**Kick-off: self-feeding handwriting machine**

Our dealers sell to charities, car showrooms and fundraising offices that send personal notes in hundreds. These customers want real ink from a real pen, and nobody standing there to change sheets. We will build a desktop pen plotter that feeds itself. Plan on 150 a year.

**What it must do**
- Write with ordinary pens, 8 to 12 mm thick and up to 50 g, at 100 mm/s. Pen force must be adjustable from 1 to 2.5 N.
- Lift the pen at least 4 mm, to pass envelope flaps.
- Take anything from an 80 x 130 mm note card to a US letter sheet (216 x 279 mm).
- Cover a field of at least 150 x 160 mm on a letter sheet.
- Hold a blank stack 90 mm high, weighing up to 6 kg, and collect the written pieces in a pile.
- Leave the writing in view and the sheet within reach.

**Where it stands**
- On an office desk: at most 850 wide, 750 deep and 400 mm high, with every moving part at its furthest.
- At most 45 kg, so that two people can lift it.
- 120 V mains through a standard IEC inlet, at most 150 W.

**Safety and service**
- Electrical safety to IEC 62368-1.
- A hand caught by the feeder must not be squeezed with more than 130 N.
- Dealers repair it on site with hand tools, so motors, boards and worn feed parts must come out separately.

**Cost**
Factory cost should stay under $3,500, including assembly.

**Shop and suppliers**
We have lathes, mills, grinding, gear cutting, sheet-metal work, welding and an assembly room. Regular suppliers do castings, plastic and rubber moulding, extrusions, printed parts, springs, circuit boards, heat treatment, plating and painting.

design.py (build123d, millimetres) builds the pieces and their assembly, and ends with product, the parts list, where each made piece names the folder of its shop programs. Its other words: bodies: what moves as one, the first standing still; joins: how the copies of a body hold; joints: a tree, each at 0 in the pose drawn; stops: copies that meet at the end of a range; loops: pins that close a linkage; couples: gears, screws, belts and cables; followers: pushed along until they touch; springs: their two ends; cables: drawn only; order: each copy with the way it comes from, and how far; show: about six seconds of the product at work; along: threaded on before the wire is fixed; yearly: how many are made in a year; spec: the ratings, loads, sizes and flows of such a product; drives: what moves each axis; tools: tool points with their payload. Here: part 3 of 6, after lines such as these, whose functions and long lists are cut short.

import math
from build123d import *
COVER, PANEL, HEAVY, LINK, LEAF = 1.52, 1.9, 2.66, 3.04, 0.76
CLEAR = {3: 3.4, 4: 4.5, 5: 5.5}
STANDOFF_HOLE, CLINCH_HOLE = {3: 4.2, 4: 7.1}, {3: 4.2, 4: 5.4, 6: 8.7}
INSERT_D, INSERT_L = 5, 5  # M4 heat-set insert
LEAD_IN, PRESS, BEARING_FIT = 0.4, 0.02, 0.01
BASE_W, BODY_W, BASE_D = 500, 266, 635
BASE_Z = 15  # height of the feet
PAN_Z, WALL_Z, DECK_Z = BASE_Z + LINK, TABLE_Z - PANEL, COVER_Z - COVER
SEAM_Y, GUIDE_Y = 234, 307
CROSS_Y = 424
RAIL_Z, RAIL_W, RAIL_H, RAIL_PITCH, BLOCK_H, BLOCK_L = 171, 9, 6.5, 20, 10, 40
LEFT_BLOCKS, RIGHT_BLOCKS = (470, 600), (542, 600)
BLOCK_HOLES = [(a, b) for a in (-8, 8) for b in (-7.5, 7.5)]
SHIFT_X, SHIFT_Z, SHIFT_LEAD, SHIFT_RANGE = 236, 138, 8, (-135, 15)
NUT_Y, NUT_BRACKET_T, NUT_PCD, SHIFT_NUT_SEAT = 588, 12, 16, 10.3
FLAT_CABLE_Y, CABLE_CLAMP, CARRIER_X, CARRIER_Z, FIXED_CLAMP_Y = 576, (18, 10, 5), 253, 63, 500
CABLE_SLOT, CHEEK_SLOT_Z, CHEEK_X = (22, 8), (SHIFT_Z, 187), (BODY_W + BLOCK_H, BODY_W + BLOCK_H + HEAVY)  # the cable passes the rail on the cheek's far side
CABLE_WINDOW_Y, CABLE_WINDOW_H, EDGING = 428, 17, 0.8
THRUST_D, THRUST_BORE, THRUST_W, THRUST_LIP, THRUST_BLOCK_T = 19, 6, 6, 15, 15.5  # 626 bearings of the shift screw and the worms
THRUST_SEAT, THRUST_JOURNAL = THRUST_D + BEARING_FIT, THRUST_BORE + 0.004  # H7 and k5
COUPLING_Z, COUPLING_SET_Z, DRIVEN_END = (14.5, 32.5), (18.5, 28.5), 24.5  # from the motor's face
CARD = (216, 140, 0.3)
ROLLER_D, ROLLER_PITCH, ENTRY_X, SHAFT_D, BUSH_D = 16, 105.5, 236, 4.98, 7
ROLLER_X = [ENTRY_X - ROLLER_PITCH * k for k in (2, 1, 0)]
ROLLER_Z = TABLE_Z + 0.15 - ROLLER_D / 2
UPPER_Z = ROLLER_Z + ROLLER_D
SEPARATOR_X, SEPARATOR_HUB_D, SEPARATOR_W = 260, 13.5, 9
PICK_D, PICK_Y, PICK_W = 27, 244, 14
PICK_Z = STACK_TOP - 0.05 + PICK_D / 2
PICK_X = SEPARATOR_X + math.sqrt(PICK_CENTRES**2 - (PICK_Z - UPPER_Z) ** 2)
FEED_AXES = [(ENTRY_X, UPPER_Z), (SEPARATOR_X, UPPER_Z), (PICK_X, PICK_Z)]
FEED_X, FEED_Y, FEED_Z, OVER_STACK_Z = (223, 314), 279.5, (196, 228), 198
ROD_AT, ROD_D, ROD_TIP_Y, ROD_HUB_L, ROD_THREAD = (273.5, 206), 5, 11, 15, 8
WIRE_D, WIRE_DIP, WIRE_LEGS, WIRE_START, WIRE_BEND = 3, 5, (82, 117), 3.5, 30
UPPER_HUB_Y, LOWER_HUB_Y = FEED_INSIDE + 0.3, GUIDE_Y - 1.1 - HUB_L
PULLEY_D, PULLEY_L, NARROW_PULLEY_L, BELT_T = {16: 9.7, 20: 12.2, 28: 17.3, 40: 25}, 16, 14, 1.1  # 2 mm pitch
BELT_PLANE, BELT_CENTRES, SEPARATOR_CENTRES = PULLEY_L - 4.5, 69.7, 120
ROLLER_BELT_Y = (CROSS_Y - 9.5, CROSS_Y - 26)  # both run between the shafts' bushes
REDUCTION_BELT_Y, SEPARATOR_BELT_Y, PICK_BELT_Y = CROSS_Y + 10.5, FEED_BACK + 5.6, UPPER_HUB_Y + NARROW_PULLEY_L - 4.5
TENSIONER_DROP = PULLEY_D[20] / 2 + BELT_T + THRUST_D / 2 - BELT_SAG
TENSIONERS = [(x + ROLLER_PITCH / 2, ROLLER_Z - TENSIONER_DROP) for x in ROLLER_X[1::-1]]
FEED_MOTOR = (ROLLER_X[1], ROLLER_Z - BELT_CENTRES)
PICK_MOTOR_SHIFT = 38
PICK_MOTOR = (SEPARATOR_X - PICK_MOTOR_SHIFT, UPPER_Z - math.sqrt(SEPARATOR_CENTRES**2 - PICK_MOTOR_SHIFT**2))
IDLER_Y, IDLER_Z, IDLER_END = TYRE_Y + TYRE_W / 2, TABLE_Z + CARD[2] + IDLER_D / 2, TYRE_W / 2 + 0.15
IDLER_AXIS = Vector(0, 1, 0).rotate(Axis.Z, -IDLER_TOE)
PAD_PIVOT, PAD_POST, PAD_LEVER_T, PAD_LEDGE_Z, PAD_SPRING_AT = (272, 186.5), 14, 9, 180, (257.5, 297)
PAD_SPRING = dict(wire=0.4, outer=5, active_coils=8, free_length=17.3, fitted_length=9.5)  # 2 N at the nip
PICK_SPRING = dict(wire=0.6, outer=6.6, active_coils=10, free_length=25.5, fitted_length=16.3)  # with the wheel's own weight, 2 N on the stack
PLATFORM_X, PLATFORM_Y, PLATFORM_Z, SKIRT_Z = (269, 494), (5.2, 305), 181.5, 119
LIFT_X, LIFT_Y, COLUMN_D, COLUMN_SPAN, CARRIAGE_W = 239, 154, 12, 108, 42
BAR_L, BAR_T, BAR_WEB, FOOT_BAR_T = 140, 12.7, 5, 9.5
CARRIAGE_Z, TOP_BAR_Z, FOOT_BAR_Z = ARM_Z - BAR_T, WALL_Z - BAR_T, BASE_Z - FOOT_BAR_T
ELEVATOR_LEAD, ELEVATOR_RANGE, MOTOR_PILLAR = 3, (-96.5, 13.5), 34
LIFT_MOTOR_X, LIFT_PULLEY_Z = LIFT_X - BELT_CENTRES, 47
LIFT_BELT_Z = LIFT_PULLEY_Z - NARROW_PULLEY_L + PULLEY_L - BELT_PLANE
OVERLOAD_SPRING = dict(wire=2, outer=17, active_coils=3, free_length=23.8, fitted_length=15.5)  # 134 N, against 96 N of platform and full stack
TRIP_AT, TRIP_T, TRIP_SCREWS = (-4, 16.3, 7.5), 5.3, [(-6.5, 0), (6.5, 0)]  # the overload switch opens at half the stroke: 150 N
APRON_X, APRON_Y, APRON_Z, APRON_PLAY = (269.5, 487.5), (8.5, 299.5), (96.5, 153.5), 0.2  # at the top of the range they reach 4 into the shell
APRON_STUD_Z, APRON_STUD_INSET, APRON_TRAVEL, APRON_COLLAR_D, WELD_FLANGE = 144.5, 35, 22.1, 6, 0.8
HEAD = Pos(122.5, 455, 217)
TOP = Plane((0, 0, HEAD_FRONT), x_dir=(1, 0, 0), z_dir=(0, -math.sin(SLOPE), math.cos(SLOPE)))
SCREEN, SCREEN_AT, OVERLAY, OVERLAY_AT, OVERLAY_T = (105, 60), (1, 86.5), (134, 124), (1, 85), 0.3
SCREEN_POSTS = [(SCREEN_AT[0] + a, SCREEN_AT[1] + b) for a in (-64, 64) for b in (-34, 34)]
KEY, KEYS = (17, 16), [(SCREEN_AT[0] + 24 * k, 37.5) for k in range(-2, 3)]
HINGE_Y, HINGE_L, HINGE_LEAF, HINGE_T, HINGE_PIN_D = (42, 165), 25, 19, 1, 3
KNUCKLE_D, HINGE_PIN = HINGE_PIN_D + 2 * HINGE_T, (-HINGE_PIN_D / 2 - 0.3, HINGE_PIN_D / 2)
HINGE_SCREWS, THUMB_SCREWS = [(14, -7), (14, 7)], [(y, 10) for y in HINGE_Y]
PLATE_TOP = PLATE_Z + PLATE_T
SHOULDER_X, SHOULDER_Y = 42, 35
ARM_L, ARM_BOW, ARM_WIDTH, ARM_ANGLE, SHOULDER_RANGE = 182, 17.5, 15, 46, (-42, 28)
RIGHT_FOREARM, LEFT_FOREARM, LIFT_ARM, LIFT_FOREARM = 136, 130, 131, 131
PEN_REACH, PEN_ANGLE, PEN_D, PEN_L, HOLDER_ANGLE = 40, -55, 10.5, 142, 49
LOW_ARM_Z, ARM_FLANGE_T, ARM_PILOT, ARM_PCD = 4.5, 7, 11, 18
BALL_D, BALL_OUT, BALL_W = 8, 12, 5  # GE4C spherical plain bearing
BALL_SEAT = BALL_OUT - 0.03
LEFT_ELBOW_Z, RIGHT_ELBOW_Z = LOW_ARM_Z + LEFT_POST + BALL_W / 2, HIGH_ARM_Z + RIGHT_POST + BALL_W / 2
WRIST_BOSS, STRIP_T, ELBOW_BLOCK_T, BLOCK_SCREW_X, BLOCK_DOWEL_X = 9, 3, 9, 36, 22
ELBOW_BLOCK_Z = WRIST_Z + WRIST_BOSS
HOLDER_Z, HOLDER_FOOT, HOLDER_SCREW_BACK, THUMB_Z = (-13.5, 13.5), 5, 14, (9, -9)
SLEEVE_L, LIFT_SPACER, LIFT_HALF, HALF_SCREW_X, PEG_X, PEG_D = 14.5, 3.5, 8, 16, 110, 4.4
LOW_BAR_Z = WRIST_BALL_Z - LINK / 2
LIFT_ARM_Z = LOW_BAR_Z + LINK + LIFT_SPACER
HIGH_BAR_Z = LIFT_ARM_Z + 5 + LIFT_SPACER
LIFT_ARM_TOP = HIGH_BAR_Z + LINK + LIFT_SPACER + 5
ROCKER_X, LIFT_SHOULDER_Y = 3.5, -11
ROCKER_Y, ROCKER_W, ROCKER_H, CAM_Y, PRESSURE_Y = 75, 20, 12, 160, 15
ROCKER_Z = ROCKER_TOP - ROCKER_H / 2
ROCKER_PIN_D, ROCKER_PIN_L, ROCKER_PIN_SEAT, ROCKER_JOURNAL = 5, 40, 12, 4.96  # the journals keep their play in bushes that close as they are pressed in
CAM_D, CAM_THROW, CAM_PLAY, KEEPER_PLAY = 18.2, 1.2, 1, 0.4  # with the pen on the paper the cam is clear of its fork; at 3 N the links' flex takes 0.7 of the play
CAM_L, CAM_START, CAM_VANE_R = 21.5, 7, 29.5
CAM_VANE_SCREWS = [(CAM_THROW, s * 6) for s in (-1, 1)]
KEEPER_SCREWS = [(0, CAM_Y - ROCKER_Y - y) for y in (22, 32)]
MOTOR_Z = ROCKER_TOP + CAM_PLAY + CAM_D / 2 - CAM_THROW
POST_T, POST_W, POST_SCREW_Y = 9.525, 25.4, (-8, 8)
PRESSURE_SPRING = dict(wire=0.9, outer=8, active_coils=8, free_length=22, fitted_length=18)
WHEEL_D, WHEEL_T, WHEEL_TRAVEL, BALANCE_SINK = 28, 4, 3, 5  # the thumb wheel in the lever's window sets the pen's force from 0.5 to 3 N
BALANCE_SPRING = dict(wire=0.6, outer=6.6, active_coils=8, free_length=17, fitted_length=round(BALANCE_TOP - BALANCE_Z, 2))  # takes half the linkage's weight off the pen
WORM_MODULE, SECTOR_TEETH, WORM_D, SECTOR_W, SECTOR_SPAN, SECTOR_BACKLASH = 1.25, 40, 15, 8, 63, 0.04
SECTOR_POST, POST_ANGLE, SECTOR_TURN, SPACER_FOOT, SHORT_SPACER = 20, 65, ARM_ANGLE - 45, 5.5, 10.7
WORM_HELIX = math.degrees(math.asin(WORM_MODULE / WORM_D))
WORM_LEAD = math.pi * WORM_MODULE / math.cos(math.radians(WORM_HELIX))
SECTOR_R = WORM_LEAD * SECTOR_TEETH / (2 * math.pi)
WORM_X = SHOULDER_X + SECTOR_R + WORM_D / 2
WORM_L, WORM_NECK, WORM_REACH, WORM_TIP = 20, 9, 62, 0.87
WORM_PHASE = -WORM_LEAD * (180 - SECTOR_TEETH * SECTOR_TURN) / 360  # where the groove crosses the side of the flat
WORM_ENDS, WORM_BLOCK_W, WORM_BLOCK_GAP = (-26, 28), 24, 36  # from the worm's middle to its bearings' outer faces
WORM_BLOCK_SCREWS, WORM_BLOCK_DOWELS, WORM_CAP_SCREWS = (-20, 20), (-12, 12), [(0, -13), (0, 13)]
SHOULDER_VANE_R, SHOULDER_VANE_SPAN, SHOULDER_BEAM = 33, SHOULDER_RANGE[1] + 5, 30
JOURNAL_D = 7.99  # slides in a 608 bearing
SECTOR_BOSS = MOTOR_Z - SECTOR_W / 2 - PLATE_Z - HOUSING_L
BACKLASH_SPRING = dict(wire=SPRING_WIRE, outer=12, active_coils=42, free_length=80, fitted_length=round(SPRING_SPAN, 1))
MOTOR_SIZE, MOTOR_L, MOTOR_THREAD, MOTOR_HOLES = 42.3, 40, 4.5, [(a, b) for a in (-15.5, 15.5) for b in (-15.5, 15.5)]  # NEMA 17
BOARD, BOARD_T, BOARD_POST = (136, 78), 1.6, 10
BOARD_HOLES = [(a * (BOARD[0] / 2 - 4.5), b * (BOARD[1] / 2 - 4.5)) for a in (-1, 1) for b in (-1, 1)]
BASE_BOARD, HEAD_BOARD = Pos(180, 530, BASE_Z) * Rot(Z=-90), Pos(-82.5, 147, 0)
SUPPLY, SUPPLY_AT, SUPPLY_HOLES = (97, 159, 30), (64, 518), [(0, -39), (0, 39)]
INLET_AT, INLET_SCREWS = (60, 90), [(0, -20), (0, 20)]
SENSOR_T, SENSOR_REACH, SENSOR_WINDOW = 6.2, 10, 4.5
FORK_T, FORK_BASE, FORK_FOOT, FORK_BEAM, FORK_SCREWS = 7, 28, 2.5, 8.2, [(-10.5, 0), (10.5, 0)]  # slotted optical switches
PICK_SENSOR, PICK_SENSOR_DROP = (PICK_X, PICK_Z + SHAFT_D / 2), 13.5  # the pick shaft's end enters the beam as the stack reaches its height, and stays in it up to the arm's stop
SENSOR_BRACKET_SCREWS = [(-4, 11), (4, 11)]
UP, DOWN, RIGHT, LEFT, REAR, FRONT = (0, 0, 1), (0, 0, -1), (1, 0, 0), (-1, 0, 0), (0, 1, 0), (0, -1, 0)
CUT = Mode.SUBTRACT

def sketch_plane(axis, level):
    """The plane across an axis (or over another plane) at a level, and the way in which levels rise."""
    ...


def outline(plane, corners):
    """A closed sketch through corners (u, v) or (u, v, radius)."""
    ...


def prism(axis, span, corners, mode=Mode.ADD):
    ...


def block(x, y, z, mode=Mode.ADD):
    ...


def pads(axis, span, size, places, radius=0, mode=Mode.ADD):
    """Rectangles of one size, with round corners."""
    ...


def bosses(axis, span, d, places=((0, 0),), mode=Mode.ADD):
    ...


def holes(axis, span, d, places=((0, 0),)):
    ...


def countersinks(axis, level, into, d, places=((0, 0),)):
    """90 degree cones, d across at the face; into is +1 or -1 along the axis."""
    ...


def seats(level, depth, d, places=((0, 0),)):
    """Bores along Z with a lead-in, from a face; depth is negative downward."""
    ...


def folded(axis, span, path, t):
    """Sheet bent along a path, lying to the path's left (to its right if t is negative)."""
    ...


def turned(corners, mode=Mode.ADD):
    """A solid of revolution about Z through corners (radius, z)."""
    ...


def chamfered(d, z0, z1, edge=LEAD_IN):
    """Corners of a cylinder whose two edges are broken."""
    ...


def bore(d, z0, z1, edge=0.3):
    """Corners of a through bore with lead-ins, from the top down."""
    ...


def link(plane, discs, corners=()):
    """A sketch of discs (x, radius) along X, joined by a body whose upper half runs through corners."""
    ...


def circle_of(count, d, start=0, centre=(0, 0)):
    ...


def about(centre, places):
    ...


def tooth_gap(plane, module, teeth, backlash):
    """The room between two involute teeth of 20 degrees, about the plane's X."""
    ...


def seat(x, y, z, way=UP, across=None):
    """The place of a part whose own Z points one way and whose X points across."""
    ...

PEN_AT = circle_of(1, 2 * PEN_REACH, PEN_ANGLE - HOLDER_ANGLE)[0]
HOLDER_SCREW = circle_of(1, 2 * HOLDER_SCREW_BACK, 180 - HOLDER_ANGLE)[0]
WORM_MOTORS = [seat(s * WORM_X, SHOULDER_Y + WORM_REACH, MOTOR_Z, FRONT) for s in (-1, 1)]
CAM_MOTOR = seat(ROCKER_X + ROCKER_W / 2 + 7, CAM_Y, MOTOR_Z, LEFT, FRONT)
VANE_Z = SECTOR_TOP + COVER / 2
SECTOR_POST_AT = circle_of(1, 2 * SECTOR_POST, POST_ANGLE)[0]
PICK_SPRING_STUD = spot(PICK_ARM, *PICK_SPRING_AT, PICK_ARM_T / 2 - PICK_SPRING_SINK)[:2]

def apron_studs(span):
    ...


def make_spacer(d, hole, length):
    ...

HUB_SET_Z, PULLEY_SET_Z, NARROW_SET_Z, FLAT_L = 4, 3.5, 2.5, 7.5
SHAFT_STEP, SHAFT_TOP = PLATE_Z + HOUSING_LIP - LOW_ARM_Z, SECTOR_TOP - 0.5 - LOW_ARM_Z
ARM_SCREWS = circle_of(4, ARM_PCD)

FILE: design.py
def make_shoulder_shaft():
    """One arm lies over the flange, the other under it.."""
    pilot, flange, step = ARM_PILOT / 2 - 0.015, LINK + ARM_FLANGE_T, SHAFT_STEP
    with BuildPart() as part:
        turned([(0, 0), (pilot - 0.4, 0), (pilot, 0.4), (pilot, LINK), *chamfered(25, LINK, flange), (pilot, flange), (pilot, step - 0.3), (pilot - 0.3, step), (JOURNAL_D / 2, step),
                (JOURNAL_D / 2, SHAFT_TOP - 0.5), (3.5, SHAFT_TOP), (2, SHAFT_TOP), (2, SHAFT_TOP - 10), (0, SHAFT_TOP - 10)])
        holes("Z", (LINK, flange), 3, circle_of(4, ARM_PCD, 45))
        block((3.4, 5), (-4, 4), (SHAFT_TOP - 8, SHAFT_TOP), CUT)
    return part.part


def sector_blank():
    tip, (post_x, post_y) = SECTOR_R + WORM_MODULE, SECTOR_POST_AT
    with BuildSketch() as sketch:
        Circle(tip)
        add(outline(Plane.XY, [(0, 0), *[(2 * tip * math.cos(a), 2 * tip * math.sin(a)) for a in map(math.radians, (-SECTOR_SPAN, 0, SECTOR_SPAN))]]), mode=Mode.INTERSECT)
        flank = [(*circle_of(1, 2 * reach, SECTOR_SPAN)[0], *radius) for reach, *radius in ((26,), (22.8, 3.3))]
        half = [*flank, (1, 23, 4), (-10, 5, 5)]
        add(outline(Plane.XY, [*half, *[(x, -y, *radius) for x, y, *radius in half[::-1]]]))
    extrude(sketch.sketch, SECTOR_W / 2, both=True)
    bosses("Z", (-SECTOR_W / 2 - SECTOR_BOSS, 0), 11.5)
    seats(-SECTOR_W / 2 - SECTOR_BOSS, SECTOR_W + SECTOR_BOSS, 8)
    holes("Z", (-SECTOR_W, SECTOR_W), 3, [(post_x, -post_y), (post_x, post_y)])
    holes("X", (-10, 0), 4)


def make_sector():
    """Part of a 40-tooth worm wheel, with a tooth on +X."""
    module, pitch = 2 * SECTOR_R / SECTOR_TEETH, 360 / SECTOR_TEETH
    twist = math.degrees(math.tan(math.radians(WORM_HELIX)) / SECTOR_R)
    ends = (-SECTOR_W / 2 - 0.2, SECTOR_W / 2 + 0.2)
    with BuildPart() as part:
        sector_blank()
        for k in range(-7, 7):
            loft([tooth_gap(Plane.XY.offset(z).rotated((0, 0, pitch * (k + 0.5) + twist * z)), module, SECTOR_TEETH, SECTOR_BACKLASH) for z in ends], ruled=True, mode=CUT)
    return part.part


WORM_ROOT, WORM_OUT = WORM_D / 2 - 1.25 * WORM_MODULE, WORM_D / 2 + WORM_MODULE


def worm_blank():
    (rear, front), end, journal = WORM_ENDS, DRIVEN_END - WORM_REACH, THRUST_JOURNAL
    turned([(0, end), *chamfered(5, end, rear)[:2], (2.5, rear), *chamfered(journal, rear, 0, 0.3)[:2], (journal / 2, rear + THRUST_W), (WORM_NECK / 2, rear + THRUST_W), (WORM_NECK / 2, -WORM_L / 2, 0.8),
            *chamfered(2 * WORM_OUT, -WORM_L / 2, WORM_L / 2, 1), (WORM_NECK / 2, WORM_L / 2, 0.8), (WORM_NECK / 2, front - THRUST_W), (journal / 2, front - THRUST_W), *chamfered(journal, 0, front, 0.3)[2:], (0, front)])


def make_worm():
    """Single start, right-handed and case-hardened, with a journal at each side and a flat for the coupling.."""
    flare = WORM_TIP / 2 + (WORM_OUT + 0.2 - WORM_ROOT) * math.tan(math.radians(20))
    with BuildPart() as groove:
        with BuildLine():
            Helix(WORM_LEAD, WORM_LEAD, WORM_D / 2)
        sweep(outline(Plane.XZ, [(WORM_ROOT, -WORM_TIP / 2), (WORM_OUT + 0.2, -flare), (WORM_OUT + 0.2, flare), (WORM_ROOT, WORM_TIP / 2)]), is_frenet=True)
    with BuildPart() as part:
        worm_blank()
        for k in range(-3, 4):
            add(groove.part.moved(Pos(Z=k * WORM_LEAD + WORM_PHASE)), mode=CUT)
        block((2, 3), (-3, 3), (DRIVEN_END - WORM_REACH, DRIVEN_END - WORM_REACH + FLAT_L), CUT)
    return part.part


def make_worm_block():
    """Carries a worm's two bearings in one bore, about the worm's middle."""
    x, (front, rear), gap, foot = (-WORM_BLOCK_W / 2, WORM_BLOCK_W / 2), (-WORM_ENDS[1], -WORM_ENDS[0]), WORM_BLOCK_GAP / 2, PLATE_TOP - MOTOR_Z
    with BuildPart() as part:
        prism("X", x, [(front, foot), (rear, foot), (rear, 17), (gap, 17), (gap, -13, 6), (-gap, -13, 6), (-gap, 17), (front, 17)])
        holes("X", x, 14, [(0, foot)])
        holes("Y", (front, rear), THRUST_SEAT)
        for level, into in ((front, 1), (rear, -1)):
            countersinks("Y", level, into, THRUST_SEAT + 2 * LEAD_IN)
            holes("Y", (level, level + 7 * into), 3, WORM_CAP_SCREWS)
        holes("Z", (foot, foot + 11), 4, [(0, y) for y in WORM_BLOCK_SCREWS])
        holes("Z", (foot, 0), 3 + PRESS, [(0, y) for y in WORM_BLOCK_DOWELS])
    return part.part


def make_worm_cap():
    """Bears on a worm bearing's outer ring. The backlash spring keeps the worm against the rear one.."""
    with BuildPart() as part:
        pads("Z", (0, PANEL), (WORM_BLOCK_W - 1, 34), [(0, 0)], 3)
        holes("Z", (0, PANEL), THRUST_LIP)
        holes("Z", (0, PANEL), CLEAR[3], WORM_CAP_SCREWS)
    return part.part


def fan(radius, start, span):
    """A sketch of a sector of a circle."""
    with BuildSketch() as sketch:
        with BuildLine():
            rim = CenterArc((0, 0), radius, start, span)
            Polyline(rim @ 1, (0, 0), rim @ 0)
        make_face()
    return sketch.sketch

def make_shoulder_vane():
    """Darkens its sensor from the drawn pose to the outer end of the range. It is also the washer of the preload screw.."""
    with BuildPart() as part:
        extrude(fan(SHOULDER_VANE_R, 90 + SECTOR_TURN, SHOULDER_VANE_SPAN), COVER, dir=UP)
        prism("Z", (0, COVER), [(-7, -7, 6), (6, -7, 6), (14, 22.5, 3), (-7, 22.5)])
        holes("Z", (0, COVER), 4.1)
        holes("Z", (0, COVER), 3.1, [SECTOR_POST_AT])
    return part.part


def make_cam_vane():
    """Darkens its sensor for the half turn in which the pen is up.."""
    with BuildPart() as part:
        extrude(fan(CAM_VANE_R, -90, 180), COVER, dir=UP)
        bosses("Z", (0, COVER), 21)
        holes("Z", (0, COVER), 3.2, CAM_VANE_SCREWS)
    return part.part


def make_sensor_bracket():
    """Holds a shoulder's home sensor level with its vane.."""
    beam = VANE_Z - PLATE_TOP
    with BuildPart() as part:
        folded("X", (-8, 8), [(0, beam + 16), (0, 0), (16, 0)], PANEL)
        holes("Y", (0, PANEL), CLINCH_HOLE[3], [(0, beam + u) for u, _ in FORK_SCREWS])
        holes("Z", (0, PANEL), CLEAR[3], SENSOR_BRACKET_SCREWS)
    return part.part


def make_arm():
    """Bowed so that it clears the other shoulder; the left arm is the same piece turned over."""
    with BuildPart() as part:
        with BuildSketch():
            SlotArc(Edge.make_three_point_arc((0, 0), (ARM_L / 2, -ARM_BOW), (ARM_L, 0)), ARM_WIDTH)
            Circle(13.5)
        extrude(amount=LINK)
        holes("Z", (0, LINK), ARM_PILOT)
        holes("Z", (0, LINK), CLEAR[3], ARM_SCREWS)
        holes("Z", (0, LINK), STANDOFF_HOLE[4], [(ARM_L, 0)])
    return part.part


def make_left_forearm():
    with BuildPart() as part:
        extrude(link(Plane.XY, [(0, 8.5), (LEFT_FOREARM, 8.5)], [(0, 6.5), (LEFT_FOREARM, 8.5)]), LINK)
        holes("Z", (0, LINK), BALL_SEAT)
        holes("Z", (0, LINK), 4.1, [(LEFT_FOREARM, 0)])
        holes("Z", (0, LINK), CLEAR[3], [(LEFT_FOREARM - HOLDER_SCREW_BACK, 0)])
    return part.part


def make_elbow_block():
    with BuildPart() as part:
        prism("Z", (0, ELBOW_BLOCK_T), [(-9.5, -9.5, 9.4), (50, -9.5, 3), (50, 9.5, 3), (-9.5, 9.5, 9.4)])
        seats(ELBOW_BLOCK_T, RIGHT_ELBOW_Z - 1.5 - ELBOW_BLOCK_Z - ELBOW_BLOCK_T, BALL_SEAT)
        holes("Z", (0, ELBOW_BLOCK_T), 10)
        holes("Z", (0, ELBOW_BLOCK_T), CLEAR[4], [(BLOCK_SCREW_X, 0)])
        holes("Z", (0, ELBOW_BLOCK_T), 3 - PRESS, [(BLOCK_DOWEL_X, 0)])
    return part.part


def make_right_forearm():
    """Strip under the elbow block, with the wrist's bearing boss."""
    with BuildPart() as part:
        prism("Z", (-STRIP_T, 0), [(15, -9, 2), (RIGHT_FOREARM + 7.5, -7.5, 7.3), (RIGHT_FOREARM + 7.5, 7.5, 7.3), (15, 9, 2)])
        bosses("Z", (-WRIST_BOSS, 0), 14, [(RIGHT_FOREARM, 0)])
        seats(-WRIST_BOSS, 8, 9 - BEARING_FIT, [(RIGHT_FOREARM, 0)])
        holes("Z", (-WRIST_BOSS, 0), 7.6, [(RIGHT_FOREARM, 0)])
        holes("Z", (-STRIP_T, 0), CLINCH_HOLE[4], [(BLOCK_SCREW_X, 0)])
        holes("Z", (-STRIP_T, 0), 3 + PRESS, [(BLOCK_DOWEL_X, 0)])
    return part.part


def make_pen_holder():
    """About the wrist's axis. The thumb screw presses a pen of 7 to 14 into a square vee."""
    def vee(a, b, *radius):
        """A point a along the vee's right flank and b along its left, from the pen's axis."""
        turn = math.radians(-30)
        return PEN_AT[0] + a * math.cos(turn) + b * math.sin(turn), PEN_AT[1] + a * math.sin(turn) - b * math.cos(turn), *radius

    r, (x, y) = PEN_D / 2, PEN_AT
    with BuildPart() as part:
        prism("Z", HOLDER_Z, [vee(-r, 5), vee(-r, -r, 3.3), vee(8, -r, 3.3), (x + 9.55, y - 11, 3.3), (x - 3, y - 11), (x - 3, y - 15), (x + 12.5, y - 15, 5), vee(9.7, -r - 3, 3),
                              vee(-r, -r - 3, 3.3), vee(-r, -20, 3.3), (-8, -9.5), (-11, -9.5), vee(-r - 3, -19.5, 3.3), vee(-r - 3, 5)])
        prism("Z", (-HOLDER_FOOT, 0), [vee(-r - 1.5, -16), (x + 6, y + 22, 3.3), (8, 1, 6), (HOLDER_SCREW[0] + 1, HOLDER_SCREW[1] + 8, 4), (HOLDER_SCREW[0] - 7, HOLDER_SCREW[1], 4), (-11, -9.5), vee(-r - 1.5, -20)])
        holes("Z", (-HOLDER_FOOT, 0), 4.1)
        holes("Z", (-HOLDER_FOOT, 0), 3, [HOLDER_SCREW])
        holes("Y", (y - 15, y - 9), 4, [(x + 1.5, z) for z in THUMB_Z])
    return part.part


def make_wrist_sleeve():
    """Spacer between the wrist's bearings and the lift lever's ball."""
    with BuildPart() as part:
        turned([(2.05, 0), (2.75, 0), (2.75, 1.4), *chamfered(9, 1.4, SLEEVE_L - 0.8), (3.1, SLEEVE_L - 0.8), (3.1, SLEEVE_L), (2.05, SLEEVE_L)])
    return part.part


def make_wrist_disc():
    """Nut of the wrist screw; its insert stands proud and bears on the ball."""
    with BuildPart() as part:
        turned(chamfered(16, 0.5, INSERT_L) + bore(INSERT_D, 0.5, INSERT_L))
    return part.part


HALF_SCREWS = [(HALF_SCREW_X, 0), (LIFT_ARM - HALF_SCREW_X, 0)]
HALF_RIB = (LIFT_ARM_TOP - LIFT_ARM_Z) / 2


def make_lift_half(tapped):
    """Half of the lift arm, from its outer face; the two ribs meet in the middle."""
    ends = [(0, 0), (LIFT_ARM, 0)]
    with BuildPart() as part:
        extrude(link(Plane.XY, [(0, 9), (LIFT_ARM, 9)], [(2.5, 8.6), (24, 4, 20), (LIFT_ARM - 24, 4, 20), (LIFT_ARM - 2.5, 8.6)]), LIFT_HALF)
        pads("Z", (LIFT_HALF, HALF_RIB), (LIFT_ARM - 25, 6), [(LIFT_ARM / 2, 0)], 2.9)
        seats(0, 5, 13 - BEARING_FIT, ends)
        holes("Z", (0, LIFT_HALF), 10, ends)
        holes("Z", (0, HALF_RIB), 3 if tapped else 3.2, HALF_SCREWS)
        if not tapped:
            holes("Z", (0, 3.2), 6, HALF_SCREWS)
    return part.part


def make_upper_lift_half():
    return make_lift_half(tapped=True)


def make_lower_lift_half():
    return make_lift_half(tapped=False)


def make_lift_spacer():
    return make_spacer(6.3, 4.1, LIFT_SPACER)


def make_lower_lift_bar():
    with BuildPart() as part:
        extrude(link(Plane.XY, [(0, 6), (LIFT_FOREARM, 8.2)], [(0, 5), (LIFT_FOREARM, 4)]), LINK)
        holes("Z", (0, LINK), 4.1)
        holes("Z", (0, LINK), BALL_SEAT, [(LIFT_FOREARM, 0)])
    return part.part


def make_upper_lift_bar():
    with BuildPart() as part:
        extrude(link(Plane.XY, [(0, 6), (PEG_X, 4.2)], [(0, 5), (PEG_X, 4.2)]), LINK)
        holes("Z", (0, LINK), 4.1)
        holes("Z", (0, LINK), 3, [(PEG_X, 0)])
    return part.part


def make_peg():
    """Strut between the two lift bars."""
    gap = HIGH_BAR_Z - LOW_BAR_Z - LINK
    with BuildPart() as part:
        turned([(0, 0), (1.6, 0), (PEG_D / 2, 0.6), (PEG_D / 2, gap), (1.53, gap), (1.53, gap + 2.4), (1.2, gap + 2.8), (0, gap + 2.8)])
    return part.part


def make_rocker():
    """About its pivot. The tongue carries the lift arm, the cam presses the tail."""
    top, tongue, half = ROCKER_H / 2, LIFT_SHOULDER_Y - ROCKER_Y, ROCKER_W / 2
    with BuildPart() as part:
        prism("Z", (-top, top), [(-7, tongue - 7, 6.9), (7, tongue - 7, 6.9), (7, tongue + 16), (half, tongue + 24), (half, CAM_Y - ROCKER_Y + 7, 3), (-half, CAM_Y - ROCKER_Y + 7, 3), (-half, tongue + 24), (-7, tongue + 16)])
        block((-half, half), (tongue - 8, tongue + 13), (-top, top - LINK), CUT)
        holes("Z", (-top, top), 4.1, [(0, tongue)])
        holes("Z", (-top, top), 5.2, [(0, PRESSURE_Y - ROCKER_Y)])
        holes("Z", (-top, BALANCE_SINK - top), BALANCE_SPRING["outer"] + 0.8, [(0, PRESSURE_Y - ROCKER_Y)])
        holes("Z", (-top, top), 3, KEEPER_SCREWS)
        holes("X", (-half, half), ROCKER_PIN_D - PRESS)
    return part.part


def make_rocker_pin():
    """About its middle, which is pressed into the rocker."""
    end = ROCKER_PIN_L / 2
    with BuildPart() as part:
        turned([(0, -end), *chamfered(ROCKER_JOURNAL, -end, end), (0, end)])
        bosses("Z", (-ROCKER_PIN_SEAT / 2, ROCKER_PIN_SEAT / 2), ROCKER_PIN_D)
    return part.part


def make_cam_keeper():
    """Makes a fork of the rocker's tail."""
    cam, top = CAM_Y - ROCKER_Y, CAM_PLAY + CAM_D + KEEPER_PLAY
    with BuildPart() as part:
        folded("X", (-6, 6), [(cam - 37, 0), (cam - 13, 0), (cam - 13, top), (cam + 6, top)], PANEL)
        holes("Z", (0, PANEL), CLEAR[3], KEEPER_SCREWS)
    return part.part


def make_rocker_post():
    height = ROCKER_Z - PLATE_TOP
    with BuildPart() as part:
        block((-POST_T / 2, POST_T / 2), (-POST_W / 2, POST_W / 2), (0, height + 7.5))
        holes("X", (-POST_T, POST_T), BUSH_D, [(0, height)])
        holes("Z", (0, 9), 4, [(0, y) for y in POST_SCREW_Y])
    return part.part


def cam_blank():
    bosses("Z", (0, CAM_L), CAM_D, [(CAM_THROW, 0)])
    chamfer(edges().filter_by(GeomType.CIRCLE), LEAD_IN)


def make_cam():
    """Eccentric, with its high side toward +X.."""
    with BuildPart() as part:
        cam_blank()
        holes("Z", (0, CAM_L), 5)
        holes("X", (0, CAM_D), 3, [(0, 3.5)])
        holes("Z", (CAM_L - 9, CAM_L), 3, CAM_VANE_SCREWS)
    return part.part


def make_pressure_wheel():
    """Knurled, and locked on the stud like the nut above it: it screws both through the head plate, and the springs' load keeps the setting.."""
    with BuildPart() as part:
        turned(chamfered(WHEEL_D, 0, WHEEL_T) + bore(4, 0, WHEEL_T))
    return part.part


def make_spring(sizes):
    with BuildPart() as part:
        bosses("Z", (0, sizes["fitted_length"]), sizes["outer"])
        holes("Z", (0, sizes["fitted_length"]), sizes["outer"] - 2 * sizes["wire"])
    return part.part


def make_pressure_spring():
    return make_spring(PRESSURE_SPRING)


def make_balance_spring():
    return make_spring(BALANCE_SPRING)


def make_backlash_spring():
    return make_spring(BACKLASH_SPRING)


def make_pick_spring():
    return make_spring(PICK_SPRING)


def make_pad_spring():
    return make_spring(PAD_SPRING)


def make_overload_spring():
    return make_spring(OVERLOAD_SPRING)


def make_drive_board():
    """Controller and four stepper drivers."""
    with BuildPart() as part:
        pads("Z", (0, BOARD_T), BOARD, [(0, 0)])
        holes("Z", (0, BOARD_T), 3.2, BOARD_HOLES)
    return part.part


# Bought parts
def make_screw(standard, d, length):
    head = {"ISO4762": {3: (5.5, 3, 5), 4: (7, 4, 6.3), 5: (8.5, 5, 7.7)}, "ISO7380": {3: (5.7, 1.65, 2.8), 4: (7.6, 2.2, 3.6)}, "ISO7045": {3: (5.6, 2.4, 3.2), 4: (8, 3.1, 4.9), 5: (9.5, 3.7, 5.7)}}
    shank = [(0, -length), (0.39 * d, -length), (d / 2, 0.12 * d - length)]
    with BuildPart() as part:
        if standard == "ISO4026":
            top = 0
            turned([*shank, (d / 2, 0), (0, 0)])
        elif standard == "ISO10642":
            top = 0
            turned([*shank, (d / 2, -0.62 * d), (1.12 * d, 0), (0, 0)])
        else:
            across, top, crown = head[standard][d]
            turned([*shank, (d / 2, 0), (across / 2, 0), (across / 2, top * {"ISO4762": 0.9, "ISO7380": 0.3, "ISO7045": 0.45}[standard]), (crown / 2, top), (0, top)])
        if standard == "ISO7045":
            for size in ((d, 0.2 * d), (0.2 * d, d)):
                pads("Z", (top / 2, top), size, [(0, 0)], mode=CUT)
        else:
            with BuildSketch(Plane.XY.offset(top)):
                RegularPolygon(d * {"ISO4762": 0.4, "ISO4026": 0.25}.get(standard, 0.32), 6, major_radius=False)
            extrude(amount=-0.35 * d, mode=CUT)
    return part.part


def make_ring(d, hole, length):
    with BuildPart() as part:
        bosses("Z", (0, length), d)
        holes("Z", (0, length), hole)
    return part.part


def make_nut(d, across, height):
    with BuildPart() as part:
        with BuildSketch():
            RegularPolygon(across / 2, 6, major_radius=False)
            Circle(d / 2, mode=CUT)
        extrude(amount=height)
    return part.part


def make_lock_nut():
    with BuildPart() as part:
        add(make_nut(4, 7, 3.2))
        turned([(2, 3.2), (3.3, 3.2), (2.8, 5), (2, 5)])
    return part.part


def make_clinch_nut(d, body, height):
    return make_round((d / 2, -0.9), (CLINCH_HOLE[d] / 2, -0.9), (CLINCH_HOLE[d] / 2, 0), (body / 2, 0), (body / 2, height), (d / 2, height))


def make_cable_clamp():
    with BuildPart() as part:
        pads("Z", (0, CABLE_CLAMP[2]), CABLE_CLAMP[:2], [(0, 0)], 1)
        pads("Y", (-CABLE_CLAMP[1], CABLE_CLAMP[1]), (12, 1.3), [(0, CABLE_CLAMP[2] / 2)], mode=CUT)
    return part.part


def make_grommet(panel):
    """Snaps into a slot for the flat cable, with its flange on z = 0."""
    long, wide = CABLE_SLOT
    with BuildPart() as part:
        pads("Z", (0, 1), (long + 3, wide + 3), [(0, 0)], 4.5)
        pads("Z", (-panel - 1.3, 0), (long - 0.1, wide - 0.1), [(0, 0)], 3)
        for s in (-1, 1):
            prism("X", (-4, 4), [(s * (wide / 2 - 0.2), -panel - 0.1), (s * (wide / 2 + 0.35), -panel - 0.1), (s * (wide / 2 - 0.2), -panel - 1.3)])
        pads("Z", (-panel - 1.3, 1), (long - 2.4, wide - 2.4), [(0, 0)], 2, CUT)
    return part.part


def make_edging():
    """Channel round the front end of the flat cable's window, about the middle of that end."""
    def band(span, inset, mode=Mode.ADD):
        half = CABLE_WINDOW_H / 2 - inset
        prism("Z", span, [(inset, -half, 4 - inset), (22, -half), (22, half), (inset, half, 4 - inset)], mode)

    with BuildPart() as part:
        band((-EDGING, PANEL + EDGING), -1.8)
        block((-2, 22), (-CABLE_WINDOW_H, CABLE_WINDOW_H), (0, PANEL), CUT)
        band((0, PANEL), 0)
        band((-EDGING, PANEL + EDGING), EDGING, CUT)
    return part.part


def make_round(*corners):
    with BuildPart() as part:
        turned(corners)
    return part.part


def make_pin(d, length, edge=None):
    return make_round((0, 0), *chamfered(d, 0, length, edge or d / 10), (0, length))


def make_stud(d, length):
    return make_round((0, 0), (d / 2, 0), *chamfered(d, 0, length, 0.12 * d)[2:], (0, length))


def make_weld_stud(length):
    return make_round((0, 0), (2.25, 0), (2.25, WELD_FLANGE), (1.5, WELD_FLANGE), *chamfered(3, 0, length)[2:], (0, length))


def make_hinge():
    """The leaf under the head's floor, and the cranked one inside the cover, about the cover's edge."""
    span, (x, _), top, inside = (-HINGE_L / 2, HINGE_L / 2), HINGE_PIN, KNUCKLE_D - HINGE_T, COVER + HINGE_T
    gap, knuckles = (KNUCKLE_D + 0.6, HINGE_L / 5 + 0.2), lambda *numbers: [(x, k * HINGE_L / 5) for k in numbers]
    with BuildPart() as floor:
        block((x, HINGE_LEAF), span, (-HINGE_T, 0))
        bosses("Y", span, KNUCKLE_D, [HINGE_PIN])
        pads("Z", (-HINGE_T, top), gap, knuckles(-1, 1), mode=CUT)
        holes("Y", span, HINGE_PIN_D - 0.04, [HINGE_PIN])
        holes("Z", (-HINGE_T, 0), CLEAR[3], HINGE_SCREWS)
    with BuildPart() as cover:
        prism("Y", span, [(x, top - HINGE_T), (inside, top - HINGE_T, 1), (inside, HINGE_LEAF), (COVER, HINGE_LEAF), (COVER, top), (x, top)])
        bosses("Y", span, KNUCKLE_D, [HINGE_PIN])
        pads("Z", (-HINGE_T, top), gap, knuckles(-2, 0, 2), mode=CUT)
        holes("Y", span, HINGE_PIN_D + 0.06, [HINGE_PIN])
    return floor.part, cover.part


def make_clip():
    with BuildPart() as part:
        add(make_ring(9, 4, 0.7))
        prism("Z", (0, 0.7), [(1, -1.6), (5, -2.2), (5, 2.2), (1, 1.6)], CUT)
    return part.part


def make_ball_inner():
    with BuildPart() as part:
        Sphere(BALL_D / 2)
        Cylinder(BALL_D, BALL_W, mode=Mode.INTERSECT)
        holes("Z", (-BALL_W, BALL_W), 4)
    return part.part


def make_ball_outer():
    with BuildPart() as part:
        Cylinder(BALL_OUT / 2, 3)
        Sphere(BALL_D / 2 + 0.02, mode=CUT)
    return part.part


def make_motor():
    with BuildPart() as part:
        pads("Z", (-MOTOR_L, 0), (MOTOR_SIZE, MOTOR_SIZE), [(0, 0)])
        chamfer(part.edges().filter_by(Axis.Z), 4)
        bosses("Z", (0, 2), 22)
        holes("Z", (2 - MOTOR_L, 2), 5.04)
        holes("Z", (-MOTOR_THREAD, 0), 3, MOTOR_HOLES)
        block((-8, 8), (20, 27), (-MOTOR_L, 9 - MOTOR_L))
    return part.part


def make_rotor():
    with BuildPart() as part:
        bosses("Z", (2.05 - MOTOR_L, 24), 5)
        block((2, 3), (-3, 3), (3, 24), CUT)
    return part.part


def make_coupling():
    with BuildPart() as part:
        turned(chamfered(16, *COUPLING_Z) + bore(5, *COUPLING_Z))
        holes("X", (0, 8), 3, [(0, z) for z in COUPLING_SET_Z])
    return part.part


SHIFT_SHOULDER, SHIFT_END = MOTOR_PILLAR + THRUST_BLOCK_T, DRIVEN_END + 220
SHIFT_THREAD = (COUPLING_Z[1] + 0.4, SHIFT_SHOULDER - 2 * THRUST_W + 1)


def make_shift_screw():
    """Tr8x8, about the motor's face; its end is turned for two 626 bearings, their M6 nut and the coupling."""
    r = THRUST_BORE / 2
    with BuildPart() as part:
        turned([(0, DRIVEN_END), *chamfered(5, DRIVEN_END, 0)[:2], (2.5, SHIFT_THREAD[0]), (r, SHIFT_THREAD[0]), (r, SHIFT_SHOULDER), (4, SHIFT_SHOULDER), *chamfered(8, 0, SHIFT_END, 0.8)[2:], (0, SHIFT_END)])
        block((2, 3), (-3, 3), (DRIVEN_END, DRIVEN_END + FLAT_L), CUT)
    return part.part


def make_flange_nut(hole, body, length, flange, thickness, places):
    with BuildPart() as part:
        turned([(hole / 2, -thickness), (flange / 2, -thickness), (flange / 2, 0), (body / 2, 0), (body / 2, length), (hole / 2, length)])
        holes("Z", (-thickness, 0), CLEAR[3], places)
    return part.part


def make_rail(length):
    places = [(10 + RAIL_PITCH * k, 0) for k in range(length // RAIL_PITCH)]
    with BuildPart() as part:
        block((0, length), (-RAIL_W / 2, RAIL_W / 2), (0, RAIL_H))
        pads("X", (0, length), (1.6, 1.6), [(s * RAIL_W / 2, 4.4) for s in (-1, 1)], mode=CUT)
        holes("Z", (0, RAIL_H), 3.5, places)
        holes("Z", (3, RAIL_H), 6, places)
    return part.part


def make_guide_block():
    span = (-BLOCK_L / 2, BLOCK_L / 2)
    with BuildPart() as part:
        block(span, (-10, 10), (2, BLOCK_H))
        block(span, (-RAIL_W / 2 - 0.02, RAIL_W / 2 + 0.02), (0, RAIL_H + 0.02), CUT)
        pads("X", span, (1.56, 1.56), [(s * RAIL_W / 2, 4.4) for s in (-1, 1)])
        holes("Z", (BLOCK_H - 3, BLOCK_H), 3, BLOCK_HOLES)
    return part.part


def pulley_hub(teeth, hole):
    return min(hole / 2 + 5, PULLEY_D[teeth] / 2 + 2)


def make_pulley(teeth, hole, length=PULLEY_L, set_z=PULLEY_SET_Z):
    r, rim, hub = PULLEY_D[teeth] / 2, PULLEY_D[teeth] / 2 + 2, pulley_hub(teeth, hole)
    with BuildPart() as part:
        bosses("Z", (0, length - 9), 2 * hub)
        turned([(0, length - 9), (rim, length - 9), (rim, length - 8), (r, length - 8), (r, length - 1), (rim, length - 1), (rim, length), (0, length)])
        holes("Z", (0, length), hole)
        holes("X", (0, 12), 3, [(0, set_z)])
    return part.part


def belt_path(r0, r1, centres):
    """Line round two wheels, the first at the origin and the second on +X."""
    lean = math.asin((r0 - r1) / centres)
    on = lambda x, r, side: (x + r * math.sin(lean), side * r * math.cos(lean))
    with BuildLine() as line:
        Line(on(0, r0, 1), on(centres, r1, 1))
        ThreePointArc(on(centres, r1, 1), (centres + r1, 0), on(centres, r1, -1))
        Line(on(centres, r1, -1), on(0, r0, -1))
        ThreePointArc(on(0, r0, -1), (-r0, 0), on(0, r0, 1))
    return line.wire()


def make_belt(first, second, centres):
    r0, r1 = PULLEY_D[first] / 2, PULLEY_D[second] / 2
    with BuildPart() as part:
        extrude(Face(belt_path(r0 + BELT_T, r1 + BELT_T, centres), [belt_path(r0, r1, centres)]), 3, both=True)
    return part.part


def roller_belt_path(offset):
    """Line round two rollers' pulleys, and over the tensioner between them on the side of +Y."""
    r, bend, centre = PULLEY_D[20] / 2 + offset, THRUST_D / 2 + BELT_T - offset, Vector(ROLLER_PITCH / 2, TENSIONER_DROP)
    out = centre.normalized().rotate(Axis.Z, math.degrees(math.acos((r + bend) / centre.length)))
    leaves, meets, mirrored = out * r, centre - out * bend, lambda p: (ROLLER_PITCH - p.X, p.Y)
    with BuildLine() as line:
        Line((0, -r), (ROLLER_PITCH, -r))
        ThreePointArc((ROLLER_PITCH, -r), (ROLLER_PITCH + r, 0), mirrored(leaves))
        Line(mirrored(leaves), mirrored(meets))
        ThreePointArc(mirrored(meets), (centre.X, centre.Y - bend), meets)
        Line(meets, leaves)
        ThreePointArc(leaves, (-r, 0), (0, -r))
    return line.wire()


def make_roller_belt():
    with BuildPart() as part:
        extrude(Face(roller_belt_path(BELT_T), [roller_belt_path(0)]), 3, both=True)
    return part.part


def make_pick_tyre():
    with BuildPart() as part:
        add(make_ring(PICK_D, 19.7, PICK_W))
        for z in (2.4, 5.2, 8, 10.8):
            turned([(PICK_D / 2 - 1, z), (PICK_D, z), (PICK_D, z + 0.8), (PICK_D / 2 - 1, z + 0.8)], CUT)
    return part.part


def make_sensor():
    """Looks down through a window in its mounting face, SENSOR_REACH along X from its screw."""
    with BuildPart() as part:
        pads("Z", (0, SENSOR_T), (18, 8), [(5, 0)], 1)
        holes("Z", (0, SENSOR_T), 3.2)
        holes("Z", (0, 0.8), 3.5, [(SENSOR_REACH, 0)])
    return part.part


def make_home_sensor():
    """Stands on its foot; the beam crosses the 5 mm slot along X."""
    with BuildPart() as part:
        pads("Z", (0, FORK_FOOT), (FORK_BASE, FORK_T), [(0, 0)], 1)
        pads("Z", (FORK_FOOT, FORK_BEAM + 2.5), (4.2, FORK_T), [(-4.6, 0), (4.6, 0)])
        holes("Z", (0, FORK_FOOT), 3.2, FORK_SCREWS)
    return part.part


def make_pick_sensor():
    """Lies on its side; the beam crosses the 8 mm slot along X, through the origin."""
    with BuildPart() as part:
        pads("Z", (0, FORK_T), (FORK_BASE, 7), [(0, PICK_SENSOR_DROP)], 1)
        block((-8.2, 8.2), (-2.5, PICK_SENSOR_DROP), (0, FORK_T))
        block((-4, 4), (-2.5, PICK_SENSOR_DROP - 5), (0, FORK_T), CUT)
        holes("Z", (0, FORK_T), 3.2, about((0, PICK_SENSOR_DROP), FORK_SCREWS))
    return part.part


def make_overload_switch():
    """Lies on its side, with its leaf toward +Y."""
    with BuildPart() as part:
        pads("Z", (0, TRIP_T), (18.5, 7), [(0, 0.5)], 0.5)
        prism("Z", (1.15, TRIP_T - 1.15), [(-6, 3.5), (-5.7, 3.5), (-5.7, 4.5), (5.5, 6.9), (5.5, 7.2), (-6, 4.75)])
        bosses("Y", (4, 5.4), 1.7, [(-2.5, TRIP_T / 2)])
        holes("Z", (0, TRIP_T), 3.2, TRIP_SCREWS)
    return part.part


def make_supply():
    with BuildPart() as part:
        pads("Z", (0, SUPPLY[2]), SUPPLY[:2], [(0, 0)], 1)
        block((-SUPPLY[0] / 2, SUPPLY[0] / 2), (SUPPLY[1] / 2 - 14, SUPPLY[1] / 2), (18, SUPPLY[2]), CUT)
        holes("Z", (0, 4), 3, SUPPLY_HOLES)
    return part.part


def make_inlet():
    with BuildPart() as part:
        pads("Z", (0, 2.5), (50, 48), [(0, 0)], 5)
        pads("Z", (-24, 0), (47, 27), [(0, 0)], 1)
        prism("Z", (-14, 2.5), [(-21, -11.5), (-10, -11.5), (-5, -7), (-5, 7), (-10, 11.5), (-21, 11.5)], CUT)
        pads("Z", (-14, -2), (4, 2), [(-15, -7), (-15, 7), (-11, 0)])
        pads("Z", (2.5, 5), (11, 18), [(16, 0)], 1)
        holes("Z", (0, 2.5), CLEAR[3], INLET_SCREWS)
    return part.part


def make_display():
    """Its glass lies level with the cover's top."""
    with BuildPart() as part:
        pads("Z", (-COVER, 0), (SCREEN[0] + 0.4, SCREEN[1] + 0.4), [(0, 0)])
        pads("Z", (-6, -COVER), (120, 76), [(0, 0)])
        pads("Z", (-7.6, -6), (136, 78), [(0, 0)], 2)
        pads("Z", (-13, -7.6), (100, 56), [(0, 0)])
        holes("Z", (-7.6, -6), 3.2, [(x - SCREEN_AT[0], y - SCREEN_AT[1]) for x, y in SCREEN_POSTS])
    return part.part


def make_key():
    with BuildPart() as part:
        pads("Z", (0, 0.9), KEY, [(0, 0)], 2)
        chamfer(part.edges().group_by(Axis.Z)[-1], 0.5)
    return part.part


def make_lamp():
    with BuildPart() as part:
        turned([(0, -20), (8, -20), (8, 0), (10.5, 0), (10.5, 2), (9, 2), (9, 11, 8.5), (0, 11)])
    return part.part


def make_socket(size, mouth, tongue):
    """Snap-in panel socket, with a barb at each side behind a panel of COVER."""
    with BuildPart() as part:
        pads("Z", (0, 1), (size[0] + 2, size[1] + 2), [(0, 0)], 0.8)
        pads("Z", (-18, 0), (size[0] - 0.1, size[1] - 0.1), [(0, 0)])
        for s in (-1, 1):
            prism("Y", (-2, 2), [(s * (size[0] / 2 - 0.2), -COVER - 0.05), (s * (size[0] / 2 + 0.4), -COVER - 0.05), (s * (size[0] / 2 - 0.2), -6)])
        pads("Z", (-9, 1), mouth, [(0, 0)], mode=CUT)
        pads("Z", (-9, 0), tongue, [(0, 0.8)])
    return part.part


def make_switch():
    with BuildPart() as part:
        pads("Z", (0, 2), (21, 15), [(0, 0)])
        pads("Z", (-11, 0), (19, 12.7), [(0, 0)])
        pads("Z", (-17.1, -11), (0.8, 4.8), [(-3.5, 0), (3.5, 0)])
        prism("Y", (-5, 5), [(-8.3, 2), (8.3, 2), (8.3, 5.09), (-8.3, 3.08)])
    return part.part


def make_thumb_screw(length, knob, height):
    return make_round((0, -length), (1.6, -length), (2, 0.4 - length), (2, 0), *chamfered(knob, 0, height, 0.6), (0, height))


def make_deck_knob():
    with BuildPart() as part:
        add(make_thumb_screw(5, 12, 3))
        holes("Z", (2, 3), 3)
    return part.part


def make_pen():
    r = PEN_D / 2
    with BuildPart() as part:
        turned([(0, 0), (0.3, 0), (1.2, 4), (r - 0.6, 18), (r, 30), (r, PEN_L - 22), (r - 1.2, PEN_L - 9), (3, PEN_L - 9), (3, PEN_L, 1.5), (0, PEN_L)])
        for z, radius in ((18, r - 0.6), (48, r), (50.5, r)):  # seams of its nose and of the ring over its grip
            turned([(radius - 0.3, z), (PEN_D, z), (PEN_D, z + 0.5), (radius - 0.3, z + 0.5)], CUT)
    return part.part


def make_cards(height):
    with BuildPart() as part:
        block((0, CARD[0]), (-CARD[1], 0), (0, height))
    return part.part


def make_bearing(hole, d, width):
    """Inner and outer ring."""
    return make_ring(hole + 0.32 * (d - hole), hole, width), make_ring(d, hole + 0.36 * (d - hole), width)


def make_elevator_screw():
    """Tr12x3, its ends turned for two 608 bearings, in which it can slide, and for the pulley. The overload spring holds it up against the top one."""
    low, high, r = BASE_Z - 6.8, TOP_BAR_Z + 6.8, JOURNAL_D / 2
    with BuildPart() as part:
        turned([(0, low), *chamfered(JOURNAL_D, low, 0)[:2], (r, LIFT_PULLEY_Z), (6, LIFT_PULLEY_Z), (6, TOP_BAR_Z), (r, TOP_BAR_Z), *chamfered(JOURNAL_D, 0, high)[2:], (0, high)])
        block((3.5, 6), (-4, 4), (LIFT_PULLEY_Z - 2 * NARROW_SET_Z, LIFT_PULLEY_Z), CUT)
    return part.part


# Places
def on(place, axis, level, points, way):
    """Seats of screws at points of a face, in a placed part's coordinates."""
    plane = sketch_plane(axis, level)[0]
    return [place * seat(*plane.from_local_coords(p), way) for p in points]


def set_screw_on(place, z, reach):
    return place * seat(reach, 0, z, RIGHT)


HERE = Location()
FLIP = Rot(X=180)

FEED_STEPPER, SHIFT_STEPPER = seat(FEED_MOTOR[0], CROSS_Y, FEED_MOTOR[1], REAR), seat(SHIFT_X, CROSS_Y - SHIFT_SHOULDER, SHIFT_Z, REAR)
LIFT_STEPPER, PICK_STEPPER = seat(LIFT_MOTOR_X, LIFT_Y, PAN_Z + MOTOR_PILLAR, DOWN), seat(PICK_MOTOR[0], GUIDE_Y, PICK_MOTOR[1], REAR)
SHIFT_SHAFT, BASE_MOTORS = SHIFT_STEPPER * Rot(Z=180), [FEED_STEPPER, LIFT_STEPPER * Rot(Z=180), SHIFT_STEPPER, PICK_STEPPER]
PICK_ROTOR = PICK_STEPPER * Rot(Z=180)
PILLARS = [p for motor in (LIFT_STEPPER, SHIFT_STEPPER) for p in on(motor, "Z", 0, MOTOR_HOLES, UP)]
WORM_SHAFTS = [HEAD * motor * Rot(Z=180 * (1 - k)) for k, motor in enumerate(WORM_MOTORS)]
WORM_BLOCKS = [HEAD * Pos(s * WORM_X, SHOULDER_Y, MOTOR_Z) for s in (-1, 1)]
WORM_CAPS = [p * seat(0, -end, 0, way) for p in WORM_BLOCKS for end, way in zip(WORM_ENDS, (REAR, FRONT))]
COUPLED = [*WORM_SHAFTS, SHIFT_SHAFT]
TENSION_POSTS = [seat(x, CROSS_Y, z, FRONT) for x, z in TENSIONERS]
SMALL_BEARINGS = [*[p * Pos(Z=WORM_REACH + z) for p in WORM_SHAFTS for z in (WORM_ENDS[0], WORM_ENDS[1] - THRUST_W)], *[SHIFT_SHAFT * Pos(Z=SHIFT_SHOULDER - k * THRUST_W) for k in (2, 1)],
                  *[p * Pos(Z=CROSS_Y - y - THRUST_W / 2) for p, y in zip(TENSION_POSTS, ROLLER_BELT_Y)]]
CAM_SHAFT = HEAD * CAM_MOTOR * Rot(Z=90)

LOWER = [seat(x, 0, ROLLER_Z, REAR, UP) for x in ROLLER_X]
UPPER = [seat(x, 0, z, REAR, DOWN) for x, z in FEED_AXES]
SMALL_PULLEYS = [FEED_STEPPER * Pos(Z=REDUCTION_BELT_Y + BELT_PLANE - CROSS_Y) * FLIP, *[LOWER[k] * Pos(Z=y - BELT_PLANE) for y, pair in zip(ROLLER_BELT_Y, ((1, 2), (1, 0))) for k in pair],
                 seat(LIFT_MOTOR_X, LIFT_Y, LIFT_BELT_Z + BELT_PLANE, DOWN), PICK_ROTOR * Pos(Z=SEPARATOR_BELT_Y + BELT_PLANE - GUIDE_Y) * FLIP, UPPER[1] * Pos(Z=SEPARATOR_BELT_Y + BELT_PLANE) * FLIP]
FEED_PULLEY, LIFT_PULLEY = LOWER[1] * Pos(Z=REDUCTION_BELT_Y + BELT_PLANE) * FLIP, seat(LIFT_X, LIFT_Y, LIFT_PULLEY_Z, DOWN)
SEPARATOR_PULLEY, PICK_PULLEY = UPPER[1] * Pos(Z=UPPER_HUB_Y), UPPER[2] * Pos(Z=PICK_BELT_Y + BELT_PLANE) * FLIP
ROLLER_HUBS, SEPARATOR_HUB = [*[p * Pos(Z=LOWER_HUB_Y) for p in LOWER], UPPER[0] * Pos(Z=UPPER_HUB_Y)], SEPARATOR_PULLEY * Pos(Z=NARROW_PULLEY_L + 0.1)
PICK_RUN, SEPARATOR_RUN = (PICK_X - SEPARATOR_X, 0, PICK_Z - UPPER_Z), (-PICK_MOTOR_SHIFT, 0, PICK_MOTOR[1] - UPPER_Z)
PICK_SPRING_TOP = seat(*PICK_SPRING_STUD, FEED_Z[1] - PANEL, DOWN)
ROD_HUB = seat(ROD_AT[0], FEED_Y, ROD_AT[1], FRONT, (-math.cos(math.radians(WIRE_DIP)), 0, -math.sin(math.radians(WIRE_DIP))))
IDLERS = [seat(x, IDLER_Y, IDLER_Z, IDLER_AXIS, IDLER_AXIS.cross(Vector(UP))) for x in ROLLER_X[:2]]
LEFT_GUIDES = [seat(0, y, RAIL_Z, LEFT) for y in LEFT_BLOCKS]
RIGHT_GUIDES = [seat(BODY_W, y, RAIL_Z, RIGHT) for y in RIGHT_BLOCKS]
SHIFT_NUT = seat(SHIFT_X, NUT_Y, SHIFT_Z, REAR)
CARRIAGE, FOOT_BAR, TOP_BAR, SWITCH_BRACKET = (Pos(LIFT_X, LIFT_Y, z) for z in (CARRIAGE_Z, FOOT_BAR_Z, TOP_BAR_Z, PAN_Z))
LIFT_BEARINGS, OVERLOAD_SWITCH = [FOOT_BAR * Pos(Z=FOOT_BAR_T - 7), TOP_BAR], SWITCH_BRACKET * seat(*TRIP_AT, FRONT)
APRONS = [seat(sum(APRON_X) / 2, PLATFORM_Y[0] + HEAVY, APRON_STUD_Z, REAR, LEFT), seat(PLATFORM_X[1] - HEAVY, sum(APRON_Y) / 2, APRON_STUD_Z, LEFT, FRONT)]
APRON_STUDS = [p for apron, span in zip(APRONS, (APRON_X, APRON_Y)) for p in on(apron, "Z", 0, apron_studs(span), UP)]
PAD_LEVER, PAD_SPRING_FOOT = Pos(BODY_W, *PAD_PIVOT), Pos(*PAD_SPRING_AT, PAD_LEDGE_Z)
INLET = seat(INLET_AT[0], BASE_D, INLET_AT[1], REAR)
BOARDS = [BASE_BOARD, HEAD * HEAD_BOARD]
PANEL_TOP = HEAD * Location(TOP)
